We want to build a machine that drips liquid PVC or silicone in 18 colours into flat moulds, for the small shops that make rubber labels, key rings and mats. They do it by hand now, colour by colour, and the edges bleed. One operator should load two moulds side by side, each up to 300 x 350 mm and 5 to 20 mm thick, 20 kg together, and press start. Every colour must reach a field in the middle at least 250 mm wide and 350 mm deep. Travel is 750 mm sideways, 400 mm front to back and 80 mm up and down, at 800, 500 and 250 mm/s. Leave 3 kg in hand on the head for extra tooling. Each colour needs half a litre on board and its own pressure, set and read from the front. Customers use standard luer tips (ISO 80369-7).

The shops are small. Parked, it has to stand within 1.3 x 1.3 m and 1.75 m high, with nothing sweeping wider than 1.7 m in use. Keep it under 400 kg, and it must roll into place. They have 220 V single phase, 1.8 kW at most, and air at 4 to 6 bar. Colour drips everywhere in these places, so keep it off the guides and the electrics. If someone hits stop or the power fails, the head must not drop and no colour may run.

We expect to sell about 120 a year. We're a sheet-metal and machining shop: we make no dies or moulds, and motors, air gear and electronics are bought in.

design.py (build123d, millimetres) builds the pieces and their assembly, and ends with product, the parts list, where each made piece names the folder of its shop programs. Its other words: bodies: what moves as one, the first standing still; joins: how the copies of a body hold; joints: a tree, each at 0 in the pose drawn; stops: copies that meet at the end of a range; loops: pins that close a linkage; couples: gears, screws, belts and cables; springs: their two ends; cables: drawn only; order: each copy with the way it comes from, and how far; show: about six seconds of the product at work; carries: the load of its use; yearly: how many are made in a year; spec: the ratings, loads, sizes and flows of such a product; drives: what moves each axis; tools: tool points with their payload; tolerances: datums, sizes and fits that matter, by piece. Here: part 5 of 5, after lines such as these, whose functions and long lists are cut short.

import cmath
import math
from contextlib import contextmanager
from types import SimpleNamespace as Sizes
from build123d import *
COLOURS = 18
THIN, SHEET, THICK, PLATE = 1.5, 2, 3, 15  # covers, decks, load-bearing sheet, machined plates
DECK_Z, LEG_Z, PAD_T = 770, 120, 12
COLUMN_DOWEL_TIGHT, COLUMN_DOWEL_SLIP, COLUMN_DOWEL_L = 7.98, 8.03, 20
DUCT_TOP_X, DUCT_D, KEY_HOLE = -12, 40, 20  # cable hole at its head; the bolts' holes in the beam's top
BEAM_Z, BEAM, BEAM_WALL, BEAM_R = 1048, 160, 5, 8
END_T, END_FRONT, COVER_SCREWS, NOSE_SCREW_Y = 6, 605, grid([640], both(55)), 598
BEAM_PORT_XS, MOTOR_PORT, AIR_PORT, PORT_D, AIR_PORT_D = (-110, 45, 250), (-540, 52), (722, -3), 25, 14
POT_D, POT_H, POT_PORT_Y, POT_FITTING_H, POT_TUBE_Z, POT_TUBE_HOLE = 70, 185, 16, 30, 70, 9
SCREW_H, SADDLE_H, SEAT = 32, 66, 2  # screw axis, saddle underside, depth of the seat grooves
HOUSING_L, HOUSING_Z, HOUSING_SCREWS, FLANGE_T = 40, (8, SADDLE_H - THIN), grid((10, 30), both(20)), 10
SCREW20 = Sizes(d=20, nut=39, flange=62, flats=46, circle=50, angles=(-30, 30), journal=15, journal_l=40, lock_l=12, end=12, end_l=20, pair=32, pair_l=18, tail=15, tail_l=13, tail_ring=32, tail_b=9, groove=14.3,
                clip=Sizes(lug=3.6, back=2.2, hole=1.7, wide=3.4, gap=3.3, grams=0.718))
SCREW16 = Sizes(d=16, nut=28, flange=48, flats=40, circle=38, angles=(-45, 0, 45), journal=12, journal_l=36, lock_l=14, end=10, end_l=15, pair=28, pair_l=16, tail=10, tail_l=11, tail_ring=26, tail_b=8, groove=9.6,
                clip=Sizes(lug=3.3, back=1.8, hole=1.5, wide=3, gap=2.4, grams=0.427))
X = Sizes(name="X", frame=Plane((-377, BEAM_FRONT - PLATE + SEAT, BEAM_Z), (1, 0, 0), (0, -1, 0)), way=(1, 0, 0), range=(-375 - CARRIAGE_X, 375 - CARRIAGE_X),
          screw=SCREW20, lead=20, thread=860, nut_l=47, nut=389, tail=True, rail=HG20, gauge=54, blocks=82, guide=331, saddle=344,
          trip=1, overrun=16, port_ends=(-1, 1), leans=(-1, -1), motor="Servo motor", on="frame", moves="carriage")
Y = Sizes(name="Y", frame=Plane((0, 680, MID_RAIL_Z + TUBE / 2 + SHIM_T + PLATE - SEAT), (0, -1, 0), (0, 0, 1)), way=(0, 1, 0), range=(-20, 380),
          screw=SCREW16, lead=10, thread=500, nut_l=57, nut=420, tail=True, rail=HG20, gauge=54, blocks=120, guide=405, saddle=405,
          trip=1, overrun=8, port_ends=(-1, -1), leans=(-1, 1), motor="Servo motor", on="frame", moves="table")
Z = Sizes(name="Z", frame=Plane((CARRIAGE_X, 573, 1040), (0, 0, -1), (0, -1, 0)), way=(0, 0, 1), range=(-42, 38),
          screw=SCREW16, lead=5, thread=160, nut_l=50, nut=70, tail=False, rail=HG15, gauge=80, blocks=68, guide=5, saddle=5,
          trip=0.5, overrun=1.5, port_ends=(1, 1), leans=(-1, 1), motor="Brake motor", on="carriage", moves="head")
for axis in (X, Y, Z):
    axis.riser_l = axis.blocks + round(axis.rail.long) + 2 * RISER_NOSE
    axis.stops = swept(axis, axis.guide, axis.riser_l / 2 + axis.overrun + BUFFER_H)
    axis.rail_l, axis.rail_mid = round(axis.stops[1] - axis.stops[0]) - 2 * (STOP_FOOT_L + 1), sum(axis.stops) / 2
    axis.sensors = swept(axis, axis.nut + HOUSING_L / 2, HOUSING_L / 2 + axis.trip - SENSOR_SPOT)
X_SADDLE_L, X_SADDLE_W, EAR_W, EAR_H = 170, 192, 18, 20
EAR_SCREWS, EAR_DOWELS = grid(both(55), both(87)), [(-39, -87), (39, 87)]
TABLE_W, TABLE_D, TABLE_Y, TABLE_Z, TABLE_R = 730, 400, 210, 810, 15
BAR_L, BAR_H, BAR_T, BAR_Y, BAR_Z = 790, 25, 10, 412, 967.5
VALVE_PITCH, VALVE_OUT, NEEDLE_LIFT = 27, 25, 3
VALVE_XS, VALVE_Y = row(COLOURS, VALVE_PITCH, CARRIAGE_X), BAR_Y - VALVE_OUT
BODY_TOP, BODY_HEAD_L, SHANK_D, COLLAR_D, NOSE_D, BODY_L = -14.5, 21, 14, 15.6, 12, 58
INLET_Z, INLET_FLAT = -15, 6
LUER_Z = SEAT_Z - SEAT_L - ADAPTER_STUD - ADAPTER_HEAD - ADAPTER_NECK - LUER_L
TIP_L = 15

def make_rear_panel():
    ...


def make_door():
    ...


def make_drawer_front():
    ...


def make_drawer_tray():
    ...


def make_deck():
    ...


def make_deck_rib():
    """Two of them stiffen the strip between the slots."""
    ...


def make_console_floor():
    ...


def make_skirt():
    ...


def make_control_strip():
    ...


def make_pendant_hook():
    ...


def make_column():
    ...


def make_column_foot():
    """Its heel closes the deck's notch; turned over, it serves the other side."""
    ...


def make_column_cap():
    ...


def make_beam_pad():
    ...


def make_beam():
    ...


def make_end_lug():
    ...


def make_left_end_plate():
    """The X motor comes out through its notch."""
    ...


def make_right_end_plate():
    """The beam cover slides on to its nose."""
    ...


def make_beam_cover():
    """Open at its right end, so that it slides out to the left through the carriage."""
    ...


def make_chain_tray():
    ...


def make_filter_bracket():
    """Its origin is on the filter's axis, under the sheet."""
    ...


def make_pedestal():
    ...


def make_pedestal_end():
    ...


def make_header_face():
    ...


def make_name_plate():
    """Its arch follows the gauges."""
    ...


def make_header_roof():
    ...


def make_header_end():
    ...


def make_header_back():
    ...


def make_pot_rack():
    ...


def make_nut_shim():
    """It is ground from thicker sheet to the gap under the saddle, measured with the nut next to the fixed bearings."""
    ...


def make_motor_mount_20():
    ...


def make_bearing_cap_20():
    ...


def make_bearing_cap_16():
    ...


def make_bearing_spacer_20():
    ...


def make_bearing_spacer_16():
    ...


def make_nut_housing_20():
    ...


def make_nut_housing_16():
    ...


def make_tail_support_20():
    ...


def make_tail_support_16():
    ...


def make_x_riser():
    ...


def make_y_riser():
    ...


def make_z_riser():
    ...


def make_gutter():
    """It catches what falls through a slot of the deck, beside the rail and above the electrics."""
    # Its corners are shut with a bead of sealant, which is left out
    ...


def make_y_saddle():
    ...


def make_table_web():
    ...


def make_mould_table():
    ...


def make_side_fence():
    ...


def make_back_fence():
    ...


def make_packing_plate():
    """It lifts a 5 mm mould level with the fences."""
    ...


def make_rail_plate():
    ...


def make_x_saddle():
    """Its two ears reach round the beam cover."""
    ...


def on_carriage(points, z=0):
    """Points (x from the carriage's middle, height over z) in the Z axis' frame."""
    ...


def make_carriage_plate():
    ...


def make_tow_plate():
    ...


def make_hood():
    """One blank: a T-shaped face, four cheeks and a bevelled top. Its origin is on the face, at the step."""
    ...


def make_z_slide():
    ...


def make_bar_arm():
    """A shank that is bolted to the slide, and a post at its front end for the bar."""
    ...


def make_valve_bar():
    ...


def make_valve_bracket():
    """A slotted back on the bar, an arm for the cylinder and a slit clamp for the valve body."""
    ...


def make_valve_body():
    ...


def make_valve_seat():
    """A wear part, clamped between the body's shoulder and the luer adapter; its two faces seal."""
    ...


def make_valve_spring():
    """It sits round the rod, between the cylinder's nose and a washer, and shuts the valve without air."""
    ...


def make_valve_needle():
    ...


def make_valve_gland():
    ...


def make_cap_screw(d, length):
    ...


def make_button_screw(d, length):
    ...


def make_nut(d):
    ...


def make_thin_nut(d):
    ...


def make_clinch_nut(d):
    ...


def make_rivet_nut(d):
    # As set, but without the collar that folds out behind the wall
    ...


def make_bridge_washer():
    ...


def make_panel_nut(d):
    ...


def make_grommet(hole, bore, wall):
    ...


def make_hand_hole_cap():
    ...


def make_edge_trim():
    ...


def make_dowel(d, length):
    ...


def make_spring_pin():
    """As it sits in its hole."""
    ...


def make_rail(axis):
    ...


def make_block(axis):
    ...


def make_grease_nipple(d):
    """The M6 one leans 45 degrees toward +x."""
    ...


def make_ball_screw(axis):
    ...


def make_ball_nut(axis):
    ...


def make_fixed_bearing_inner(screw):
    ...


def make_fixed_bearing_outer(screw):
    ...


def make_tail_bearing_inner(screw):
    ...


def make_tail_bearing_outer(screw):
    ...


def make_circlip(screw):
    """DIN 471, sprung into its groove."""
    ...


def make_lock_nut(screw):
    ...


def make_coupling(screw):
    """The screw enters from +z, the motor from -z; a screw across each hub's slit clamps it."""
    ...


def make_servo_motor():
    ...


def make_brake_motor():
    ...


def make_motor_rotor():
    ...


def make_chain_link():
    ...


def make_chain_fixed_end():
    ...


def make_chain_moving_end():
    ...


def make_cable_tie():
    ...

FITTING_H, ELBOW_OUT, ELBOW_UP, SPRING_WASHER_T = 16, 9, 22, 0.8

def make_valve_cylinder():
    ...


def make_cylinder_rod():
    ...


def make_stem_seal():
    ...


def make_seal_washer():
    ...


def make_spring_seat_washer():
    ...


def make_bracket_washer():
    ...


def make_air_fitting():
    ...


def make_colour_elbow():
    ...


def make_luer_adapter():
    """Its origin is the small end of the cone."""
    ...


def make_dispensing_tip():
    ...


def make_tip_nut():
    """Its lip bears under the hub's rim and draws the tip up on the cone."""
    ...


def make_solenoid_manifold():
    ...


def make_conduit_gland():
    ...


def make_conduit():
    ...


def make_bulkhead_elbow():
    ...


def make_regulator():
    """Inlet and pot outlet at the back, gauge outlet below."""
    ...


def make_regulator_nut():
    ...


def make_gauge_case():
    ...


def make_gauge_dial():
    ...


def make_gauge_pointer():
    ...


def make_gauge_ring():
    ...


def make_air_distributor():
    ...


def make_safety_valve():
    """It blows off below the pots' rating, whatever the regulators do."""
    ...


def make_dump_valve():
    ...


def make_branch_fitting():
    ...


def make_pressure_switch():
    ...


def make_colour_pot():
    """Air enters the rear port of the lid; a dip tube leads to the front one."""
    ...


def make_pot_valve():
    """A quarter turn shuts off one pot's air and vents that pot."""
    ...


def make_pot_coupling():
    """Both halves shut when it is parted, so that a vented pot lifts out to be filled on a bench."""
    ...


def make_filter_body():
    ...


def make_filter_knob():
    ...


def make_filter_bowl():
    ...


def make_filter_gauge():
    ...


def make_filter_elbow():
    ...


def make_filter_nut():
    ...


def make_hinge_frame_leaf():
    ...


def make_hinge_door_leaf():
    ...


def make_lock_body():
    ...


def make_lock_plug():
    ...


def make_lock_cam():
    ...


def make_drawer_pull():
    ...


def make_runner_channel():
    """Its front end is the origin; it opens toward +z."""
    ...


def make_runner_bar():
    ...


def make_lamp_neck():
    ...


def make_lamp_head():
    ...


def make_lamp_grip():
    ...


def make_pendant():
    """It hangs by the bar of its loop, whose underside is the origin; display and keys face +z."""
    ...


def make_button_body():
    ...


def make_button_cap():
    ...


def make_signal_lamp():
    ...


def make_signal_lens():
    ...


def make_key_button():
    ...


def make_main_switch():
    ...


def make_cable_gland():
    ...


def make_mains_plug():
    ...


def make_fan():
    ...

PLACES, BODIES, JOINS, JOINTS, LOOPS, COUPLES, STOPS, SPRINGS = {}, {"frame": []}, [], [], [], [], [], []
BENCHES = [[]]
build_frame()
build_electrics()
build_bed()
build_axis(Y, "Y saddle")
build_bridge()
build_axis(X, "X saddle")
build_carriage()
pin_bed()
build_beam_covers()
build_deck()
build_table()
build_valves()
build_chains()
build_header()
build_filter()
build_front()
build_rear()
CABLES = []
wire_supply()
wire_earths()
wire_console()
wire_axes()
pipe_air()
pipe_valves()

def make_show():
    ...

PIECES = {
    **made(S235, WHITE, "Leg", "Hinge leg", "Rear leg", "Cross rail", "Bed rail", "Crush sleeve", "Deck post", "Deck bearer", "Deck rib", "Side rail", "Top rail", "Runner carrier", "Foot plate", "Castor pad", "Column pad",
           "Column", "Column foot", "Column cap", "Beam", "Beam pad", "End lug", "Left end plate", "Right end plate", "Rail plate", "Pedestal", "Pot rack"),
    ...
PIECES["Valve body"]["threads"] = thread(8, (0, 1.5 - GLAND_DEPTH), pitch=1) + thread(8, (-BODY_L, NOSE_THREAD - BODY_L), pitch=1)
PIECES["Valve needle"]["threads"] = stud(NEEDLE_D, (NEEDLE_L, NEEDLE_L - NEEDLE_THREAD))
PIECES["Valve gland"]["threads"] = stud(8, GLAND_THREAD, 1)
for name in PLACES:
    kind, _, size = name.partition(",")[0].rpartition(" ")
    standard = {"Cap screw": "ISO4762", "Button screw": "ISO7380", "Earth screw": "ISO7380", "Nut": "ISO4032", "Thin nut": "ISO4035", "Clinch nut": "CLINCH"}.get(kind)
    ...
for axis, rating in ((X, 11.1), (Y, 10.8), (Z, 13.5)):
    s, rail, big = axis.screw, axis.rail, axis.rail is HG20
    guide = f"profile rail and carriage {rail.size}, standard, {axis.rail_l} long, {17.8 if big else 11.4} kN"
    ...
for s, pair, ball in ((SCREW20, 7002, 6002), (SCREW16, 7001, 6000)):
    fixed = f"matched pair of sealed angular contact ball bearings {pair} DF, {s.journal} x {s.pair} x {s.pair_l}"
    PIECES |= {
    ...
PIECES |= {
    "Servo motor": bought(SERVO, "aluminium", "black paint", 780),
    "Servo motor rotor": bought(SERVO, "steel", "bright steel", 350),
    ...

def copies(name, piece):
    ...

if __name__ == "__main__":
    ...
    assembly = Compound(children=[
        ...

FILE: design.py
        *copies("Fixed bearing outer 16", make_fixed_bearing_outer(SCREW16)),  # Fixed bearing outer 16
        *copies("Fixed bearing inner 16", make_fixed_bearing_inner(SCREW16)),  # Fixed bearing inner 16
        *copies("Bearing cap 16", make_bearing_cap_16()),  # Bearing cap 16
        *copies("Cap screw M4x12", make_cap_screw(4, 12)),  # Cap screw M4x12
        *copies("Y ball screw", make_ball_screw(Y)),  # Y ball screw
        *copies("Y ball nut", make_ball_nut(Y)),  # Y ball nut
        *copies("Nut housing 16", make_nut_housing_16()),  # Nut housing 16
        *copies("Bearing spacer 16", make_bearing_spacer_16()),  # Bearing spacer 16
        *copies("Lock nut 16", make_lock_nut(SCREW16)),  # Lock nut 16
        *copies("Tail support 16", make_tail_support_16()),  # Tail support 16
        *copies("Tail bearing outer 16", make_tail_bearing_outer(SCREW16)),  # Tail bearing outer 16
        *copies("Tail bearing inner 16", make_tail_bearing_inner(SCREW16)),  # Tail bearing inner 16
        *copies("Circlip 16", make_circlip(SCREW16)),  # Circlip 16
        *copies("Coupling 16", make_coupling(SCREW16)),  # Coupling 16
        *copies("Servo motor", make_servo_motor()),  # Servo motor
        *copies("Servo motor rotor", make_motor_rotor()),  # Servo motor rotor
        *copies("Cap screw M5x16", make_cap_screw(5, 16)),  # Cap screw M5x16
        *copies("Cap screw M3x12, thread lock", make_cap_screw(3, 12)),  # Cap screw M3x12, thread lock
        *copies("Cap screw M6x25", make_cap_screw(6, 25)),  # Cap screw M6x25
        *copies("Cap screw M5x50", make_cap_screw(5, 50)),  # Cap screw M5x50
        *copies("Y riser", make_y_riser()),  # Y riser
        *copies("Spring pin", make_spring_pin()),  # Spring pin
        *copies("Y saddle", make_y_saddle()),  # Y saddle
        *copies("Nut shim", make_nut_shim()),  # Nut shim
        *copies("Cap screw M6x20", make_cap_screw(6, 20)),  # Cap screw M6x20
        *copies("Column dowel", make_dowel(8, COLUMN_DOWEL_L)),  # Column dowel
        *copies("Column foot", make_column_foot()),  # Column foot
        *copies("Column", make_column()),  # Column
        *copies("Column cap", make_column_cap()),  # Column cap
        *copies("Beam", make_beam()),  # Beam
        *copies("Rail plate", make_rail_plate()),  # Rail plate
        *copies("Beam pad", make_beam_pad()),  # Beam pad
        *copies("End lug", make_end_lug()),  # End lug
        *copies("Left end plate", make_left_end_plate()),  # Left end plate
        *copies("Right end plate", make_right_end_plate()),  # Right end plate
        *copies("Rivet nut M6", make_rivet_nut(6)),  # Rivet nut M6
        *copies("Bridge washer", make_bridge_washer()),  # Bridge washer
        *copies("Cap screw M10x220", make_cap_screw(10, 220)),  # Cap screw M10x220
        *copies("Earth screw M4x12", make_button_screw(4, 12)),  # Earth screw M4x12
        *copies("Nut M4", make_nut(4)),  # Nut M4
        *copies("Duct grommet", make_grommet(DUCT_D, 36, BEAM_WALL + 2 * PAD_T)),  # Duct grommet
        *copies("Hand hole cap", make_hand_hole_cap()),  # Hand hole cap
        *copies("Beam grommet", make_grommet(PORT_D, 22, BEAM_WALL)),  # Beam grommet
        *copies("Hose grommet", make_grommet(AIR_PORT_D, 9, END_T)),  # Hose grommet
        *copies("X rail", make_rail(X)),  # X rail
        *copies("X block", make_block(X)),  # X block
        *copies("Motor mount 20", make_motor_mount_20()),  # Motor mount 20
        *copies("Fixed bearing outer 20", make_fixed_bearing_outer(SCREW20)),  # Fixed bearing outer 20
        *copies("Fixed bearing inner 20", make_fixed_bearing_inner(SCREW20)),  # Fixed bearing inner 20
        *copies("Bearing cap 20", make_bearing_cap_20()),  # Bearing cap 20
        *copies("X ball screw", make_ball_screw(X)),  # X ball screw
        *copies("X ball nut", make_ball_nut(X)),  # X ball nut
        *copies("Nut housing 20", make_nut_housing_20()),  # Nut housing 20
        *copies("Bearing spacer 20", make_bearing_spacer_20()),  # Bearing spacer 20
        *copies("Lock nut 20", make_lock_nut(SCREW20)),  # Lock nut 20
        *copies("Tail support 20", make_tail_support_20()),  # Tail support 20
        *copies("Tail bearing outer 20", make_tail_bearing_outer(SCREW20)),  # Tail bearing outer 20
        *copies("Tail bearing inner 20", make_tail_bearing_inner(SCREW20)),  # Tail bearing inner 20
        *copies("Circlip 20", make_circlip(SCREW20)),  # Circlip 20
        *copies("Coupling 20", make_coupling(SCREW20)),  # Coupling 20
        *copies("X riser", make_x_riser()),  # X riser
        *copies("X saddle", make_x_saddle()),  # X saddle
        *copies("Carriage plate", make_carriage_plate()),  # Carriage plate
        *copies("Dowel", make_dowel(6, 24)),  # Dowel
        *copies("Cap screw M8x20", make_cap_screw(8, 20)),  # Cap screw M8x20
        *copies("Z rail", make_rail(Z)),  # Z rail
        *copies("Cap screw M4x20", make_cap_screw(4, 20)),  # Cap screw M4x20
        *copies("Z block", make_block(Z)),  # Z block
        *copies("Grease nipple M4", make_grease_nipple(4)),  # Grease nipple M4
        *copies("Z ball screw", make_ball_screw(Z)),  # Z ball screw
        *copies("Z ball nut", make_ball_nut(Z)),  # Z ball nut
        *copies("Brake motor", make_brake_motor()),  # Brake motor
        *copies("Brake motor rotor", make_motor_rotor()),  # Brake motor rotor
        *copies("Z riser", make_z_riser()),  # Z riser
        *copies("Z slide", make_z_slide()),  # Z slide
        *copies("Cap screw M4x50", make_cap_screw(4, 50)),  # Cap screw M4x50
        *copies("Solenoid manifold", make_solenoid_manifold()),  # Solenoid manifold
        *copies("Cap screw M4x30", make_cap_screw(4, 30)),  # Cap screw M4x30
        *copies("Tow plate", make_tow_plate()),  # Tow plate
        *copies("Button screw M4x10, thread lock", make_button_screw(4, 10)),  # Button screw M4x10, thread lock
        *copies("Bar arm", make_bar_arm()),  # Bar arm
        *copies("Valve bar", make_valve_bar()),  # Valve bar
        *copies("Cap screw M6x90", make_cap_screw(6, 90)),  # Cap screw M6x90
        *copies("Cap screw M6x20, thread lock", make_cap_screw(6, 20)),  # Cap screw M6x20, thread lock
        *copies("Hood", make_hood()),  # Hood
        *copies("Conduit gland", make_conduit_gland()),  # Conduit gland
        *copies("Panel nut M20", make_panel_nut(20)),  # Panel nut M20
        *copies("Bulkhead elbow", make_bulkhead_elbow()),  # Bulkhead elbow
        *copies("Panel nut M12", make_panel_nut(12)),  # Panel nut M12
        *copies("Conduit", make_conduit()),  # Conduit
        *copies("Gutter", make_gutter()),  # Gutter
        *copies("Chain tray", make_chain_tray()),  # Chain tray
        *copies("Beam cover", make_beam_cover()),  # Beam cover
        *copies("Button screw M3x6", make_button_screw(3, 6)),  # Button screw M3x6
        *copies("Deck", make_deck()),  # Deck
        *copies("Console floor", make_console_floor()),  # Console floor
        *copies("Deck rib", make_deck_rib()),  # Deck rib
        *copies("Skirt", make_skirt()),  # Skirt
        *copies("Lamp neck", make_lamp_neck()),  # Lamp neck
        *copies("Lamp head", make_lamp_head()),  # Lamp head
        *copies("Lamp grip", make_lamp_grip()),  # Lamp grip
        *copies("Earth screw M4x8", make_button_screw(4, 8)),  # Earth screw M4x8
        *copies("Pendant hook", make_pendant_hook()),  # Pendant hook
        *copies("Button screw M5x16", make_button_screw(5, 16)),  # Button screw M5x16
        *copies("Control strip", make_control_strip()),  # Control strip
        *copies("Start button", make_button_body()),  # Start button
        *copies("Start button cap", make_button_cap()),  # Start button cap
        *copies("Panel nut M22", make_panel_nut(22)),  # Panel nut M22
        *copies("Stop button", make_button_body()),  # Stop button
        *copies("Stop button cap", make_button_cap()),  # Stop button cap
        *copies("Signal lamp", make_signal_lamp()),  # Signal lamp
        *copies("Signal lens", make_signal_lens()),  # Signal lens
        *copies("Key button", make_key_button()),  # Key button
        *copies("Table web", make_table_web()),  # Table web
        *copies("Mould table", make_mould_table()),  # Mould table
        *copies("Cap screw M6x70", make_cap_screw(6, 70)),  # Cap screw M6x70
        *copies("Side fence", make_side_fence()),  # Side fence
        *copies("Back fence", make_back_fence()),  # Back fence
        *copies("Valve body", make_valve_body()),  # Valve body
        *copies("Valve seat", make_valve_seat()),  # Valve seat
        *copies("Luer adapter", make_luer_adapter()),  # Luer adapter
        *copies("Seal washer", make_seal_washer()),  # Seal washer
        *copies("Stem seal", make_stem_seal()),  # Stem seal
        *copies("Valve gland", make_valve_gland()),  # Valve gland
        *copies("Valve needle", make_valve_needle()),  # Valve needle
        *copies("Thin nut M3", make_thin_nut(3)),  # Thin nut M3
        *copies("Valve bracket", make_valve_bracket()),  # Valve bracket
        *copies("Cap screw M3x16", make_cap_screw(3, 16)),  # Cap screw M3x16
        *copies("Valve cylinder", make_valve_cylinder()),  # Valve cylinder
        *copies("Cylinder rod", make_cylinder_rod()),  # Cylinder rod
        *copies("Thin nut M8x1", make_thin_nut(8)),  # Thin nut M8x1
        *copies("Valve spring", make_valve_spring()),  # Valve spring
        *copies("Spring seat washer", make_spring_seat_washer()),  # Spring seat washer
        *copies("Air fitting", make_air_fitting()),  # Air fitting
        *copies("Colour elbow", make_colour_elbow()),  # Colour elbow
        *copies("Dispensing tip", make_dispensing_tip()),  # Dispensing tip
        *copies("Tip nut", make_tip_nut()),  # Tip nut
        *copies("Bracket washer", make_bracket_washer()),  # Bracket washer
        *copies("Cap screw M3x16, thread lock", make_cap_screw(3, 16)),  # Cap screw M3x16, thread lock
        *copies("Chain fixed end", make_chain_fixed_end()),  # Chain fixed end
        *copies("Button screw M4x6, thread lock", make_button_screw(4, 6)),  # Button screw M4x6, thread lock
        *copies("Cable tie", make_cable_tie()),  # Cable tie
        *copies("Chain link", make_chain_link()),  # Chain link
        *copies("Chain moving end", make_chain_moving_end()),  # Chain moving end
        *copies("Pedestal", make_pedestal()),  # Pedestal
        *copies("Clinch nut M6", make_clinch_nut(6)),  # Clinch nut M6
        *copies("Pedestal end", make_pedestal_end()),  # Pedestal end
        *copies("Edge trim", make_edge_trim()),  # Edge trim
        *copies("Button screw M6x20", make_button_screw(6, 20)),  # Button screw M6x20
        *copies("Port grommet", make_grommet(PORT_D, 22, BEAM_WALL + SHEET + THICK)),  # Port grommet
        *copies("Header face", make_header_face()),  # Header face
        *copies("Header roof", make_header_roof()),  # Header roof
        *copies("Header end", make_header_end()),  # Header end
        *copies("Clinch nut M3", make_clinch_nut(3)),  # Clinch nut M3
        *copies("Name plate", make_name_plate()),  # Name plate
        *copies("Gauge case", make_gauge_case()),  # Gauge case
        *copies("Gauge dial", make_gauge_dial()),  # Gauge dial
        *copies("Gauge pointer", make_gauge_pointer()),  # Gauge pointer
        *copies("Gauge ring", make_gauge_ring()),  # Gauge ring
        *copies("Regulator", make_regulator()),  # Regulator
        *copies("Regulator nut", make_regulator_nut()),  # Regulator nut
        *copies("Air distributor", make_air_distributor()),  # Air distributor
        *copies("Dump valve", make_dump_valve()),  # Dump valve
        *copies("Branch fitting", make_branch_fitting()),  # Branch fitting
        *copies("Pressure switch", make_pressure_switch()),  # Pressure switch
        *copies("Safety valve", make_safety_valve()),  # Safety valve
        *copies("Cap screw M6x35", make_cap_screw(6, 35)),  # Cap screw M6x35
        *copies("Button screw M6x10", make_button_screw(6, 10)),  # Button screw M6x10
        *copies("Header grommet", make_grommet(PORT_D + 5, 26, THIN + THICK)),  # Header grommet
        *copies("Header back", make_header_back()),  # Header back
        *copies("Tube grommet", make_grommet(POT_TUBE_HOLE, 5, THIN)),  # Tube grommet
        *copies("Pot rack", make_pot_rack()),  # Pot rack
        *copies("Button screw M6x16", make_button_screw(6, 16)),  # Button screw M6x16
        *copies("Colour pot", make_colour_pot()),  # Colour pot
        *copies("Pot coupling", make_pot_coupling()),  # Pot coupling
        *copies("Pot valve", make_pot_valve()),  # Pot valve
        *copies("Filter bracket", make_filter_bracket()),  # Filter bracket
        *copies("Button screw M5x10", make_button_screw(5, 10)),  # Button screw M5x10
        *copies("Filter body", make_filter_body()),  # Filter body
        *copies("Filter knob", make_filter_knob()),  # Filter knob
        *copies("Filter bowl", make_filter_bowl()),  # Filter bowl
        *copies("Filter nut", make_filter_nut()),  # Filter nut
        *copies("Filter gauge", make_filter_gauge()),  # Filter gauge
        *copies("Filter dial", make_gauge_dial()),  # Filter dial
        *copies("Filter pointer", make_gauge_pointer()),  # Filter pointer
        *copies("Filter elbow", make_filter_elbow()),  # Filter elbow
        *copies("Runner channel", make_runner_channel()),  # Runner channel
        *copies("Button screw M4x10", make_button_screw(4, 10)),  # Button screw M4x10
        *copies("Drawer tray", make_drawer_tray()),  # Drawer tray
        *copies("Drawer front", make_drawer_front()),  # Drawer front
        *copies("Drawer pull", make_drawer_pull()),  # Drawer pull
        *copies("Runner bar", make_runner_bar()),  # Runner bar
        *copies("Packing plate", make_packing_plate()),  # Packing plate
        *copies("Door", make_door()),  # Door
        *copies("Hinge door leaf", make_hinge_door_leaf()),  # Hinge door leaf
        *copies("Hinge frame leaf", make_hinge_frame_leaf()),  # Hinge frame leaf
        *copies("Lock body", make_lock_body()),  # Lock body
        *copies("Lock plug", make_lock_plug()),  # Lock plug
        *copies("Panel nut M19", make_panel_nut(19)),  # Panel nut M19
        *copies("Lock cam", make_lock_cam()),  # Lock cam
        *copies("Cable gland", make_cable_gland()),  # Cable gland
        *copies("Rear panel", make_rear_panel()),  # Rear panel
        *copies("Fan", make_fan()),  # Fan
        *copies("Cap screw M4x30, thread lock", make_cap_screw(4, 30)),  # Cap screw M4x30, thread lock
        *copies("Main switch", make_main_switch()),  # Main switch
        *copies("Pendant", make_pendant()),  # Pendant
        *copies("Mains plug", make_mains_plug()),  # Mains plug
    ])

product = {
    "name": "18-colour automatic glue dispensing machine, a three-axis Cartesian robot",
    "yearly": 120,
    "pieces": PIECES,
    "bodies": BODIES,
    "joins": JOINS,
    # X, Y and Z have the controller's 750, 400 and 80; their buffers stand 16, 8 and 1.5 beyond each end.
    "joints": JOINTS,
    "stops": STOPS,
    "loops": LOOPS,
    "couples": COUPLES,
    "springs": SPRINGS,
    # Thrust = motor torque (1.27 N m, 3.8 at peak) x 2 pi x 0.9 / lead. A needle is lifted against its spring by 5 bar on the piston's ring.
    "drives": [
        {"joint": "X", "by": X.driven_by, "rated": 355, "peak": 1050, "speed": 800},
        {"joint": "Y", "by": Y.driven_by, "rated": 710, "peak": 2100, "speed": 500},
        {"joint": "Z", "by": Z.driven_by, "rated": 1400, "peak": 4200, "speed": 250, "brake": True},
        *[{"joint": f"needle {n}", "by": [f"Valve cylinder-{n}", f"Cylinder rod-{n}"], "rated": 29, "peak": 35, "speed": 100} for n in range(1, COLOURS + 1)],
    ],
    # The head carries 3 kg besides its own valves; the table 20 kg of moulds.
    "tools": [
        {"on": "Dispensing tip-9", "at": [VALVE_XS[8], VALVE_Y, BAR_Z + LUER_Z - TIP_L], "payload_kg": 3},
        {"on": "Mould table-1", "at": [0, TABLE_Y, TABLE_Z], "payload_kg": 20},
    ],
    # 220 V, 8 A: plug, gland, main switch, C10 breaker, mains filter; from there the 24 V supply, and through two contactors in series
    #   the three servo drives (2.8 A, 8.5 A peak), each with a motor cable and an encoder cable.
    # Earth ends on its own screw on the electrical plate; frame, rear panel, deck and beam have a bond each.
    # 24 V, 8.8 A, by a 2 A fuse each: safety relay, motion controller (pendant, buttons, keys, signal lamp, six limit sensors and
    #   the pressure switch on its inputs and outputs), fan, work lamp, Z brake.
    # The safety relay's fuse also feeds the contactors' coils, the dump valve and the valve board (18 solenoids of 42 mA, one multicore to each manifold).
    # The brake's 0.3 A pass a contact of the safety relay, then the brake relay, whose coil the Z drive switches, and a two-core cable of their own.
    # The stop button opens both channels of the safety relay, which drops the valve board, the Z brake and the dump valve at once,
    #   and both contactors and the drives' enable inputs after its delay.
    #   The left green button resets it, through the mirror contacts of both contactors.
    # Sheathed cables are drawn without their cores and plugs, and tied only at the drag chains
    "cables": CABLES,
    "order": BENCHES[0],
    "show": make_show(),
    "tolerances": {
        "X saddle": {"general": "ISO 2768-mK", "features": [{"at": [x, y, PLATE + EAR_H - 6], "position": 0.025} for x, y in EAR_DOWELS]},
        "Carriage plate": {"general": "ISO 2768-mK", "features": [{"at": [x, y, SEAT - 6], "position": 0.025} for x, y in on_carriage(EAR_DOWELS, BEAM_Z)]},
        **{f"Nut housing {s.d}": {"general": "ISO 2768-mK", "features": [{"at": [HOUSING_L / 2, 0, SCREW_H], "size": "H7"}]} for s in (SCREW20, SCREW16)},
    },
    "carries": [{"on": ["Mould table-1"], "newtons": 200}],
    "spec": {
        "size": [1185, 1150, 1550], "grams": 361000, "volts": 220, "watts": 1800,
        "flows": [{"of": "liquid PVC", "bar": 6, "in": [VALVE_XS[0], VALVE_Y - INLET_FLAT - ELBOW_OUT, BAR_Z + BODY_TOP + INLET_Z + ELBOW_UP - 2],
                   "out": [VALVE_XS[0], VALVE_Y, BAR_Z + LUER_Z + 1], "open": {"needle 1": NEEDLE_LIFT}, "shut": {"needle 1": 0}, "bore": 0.8}],
    },
}
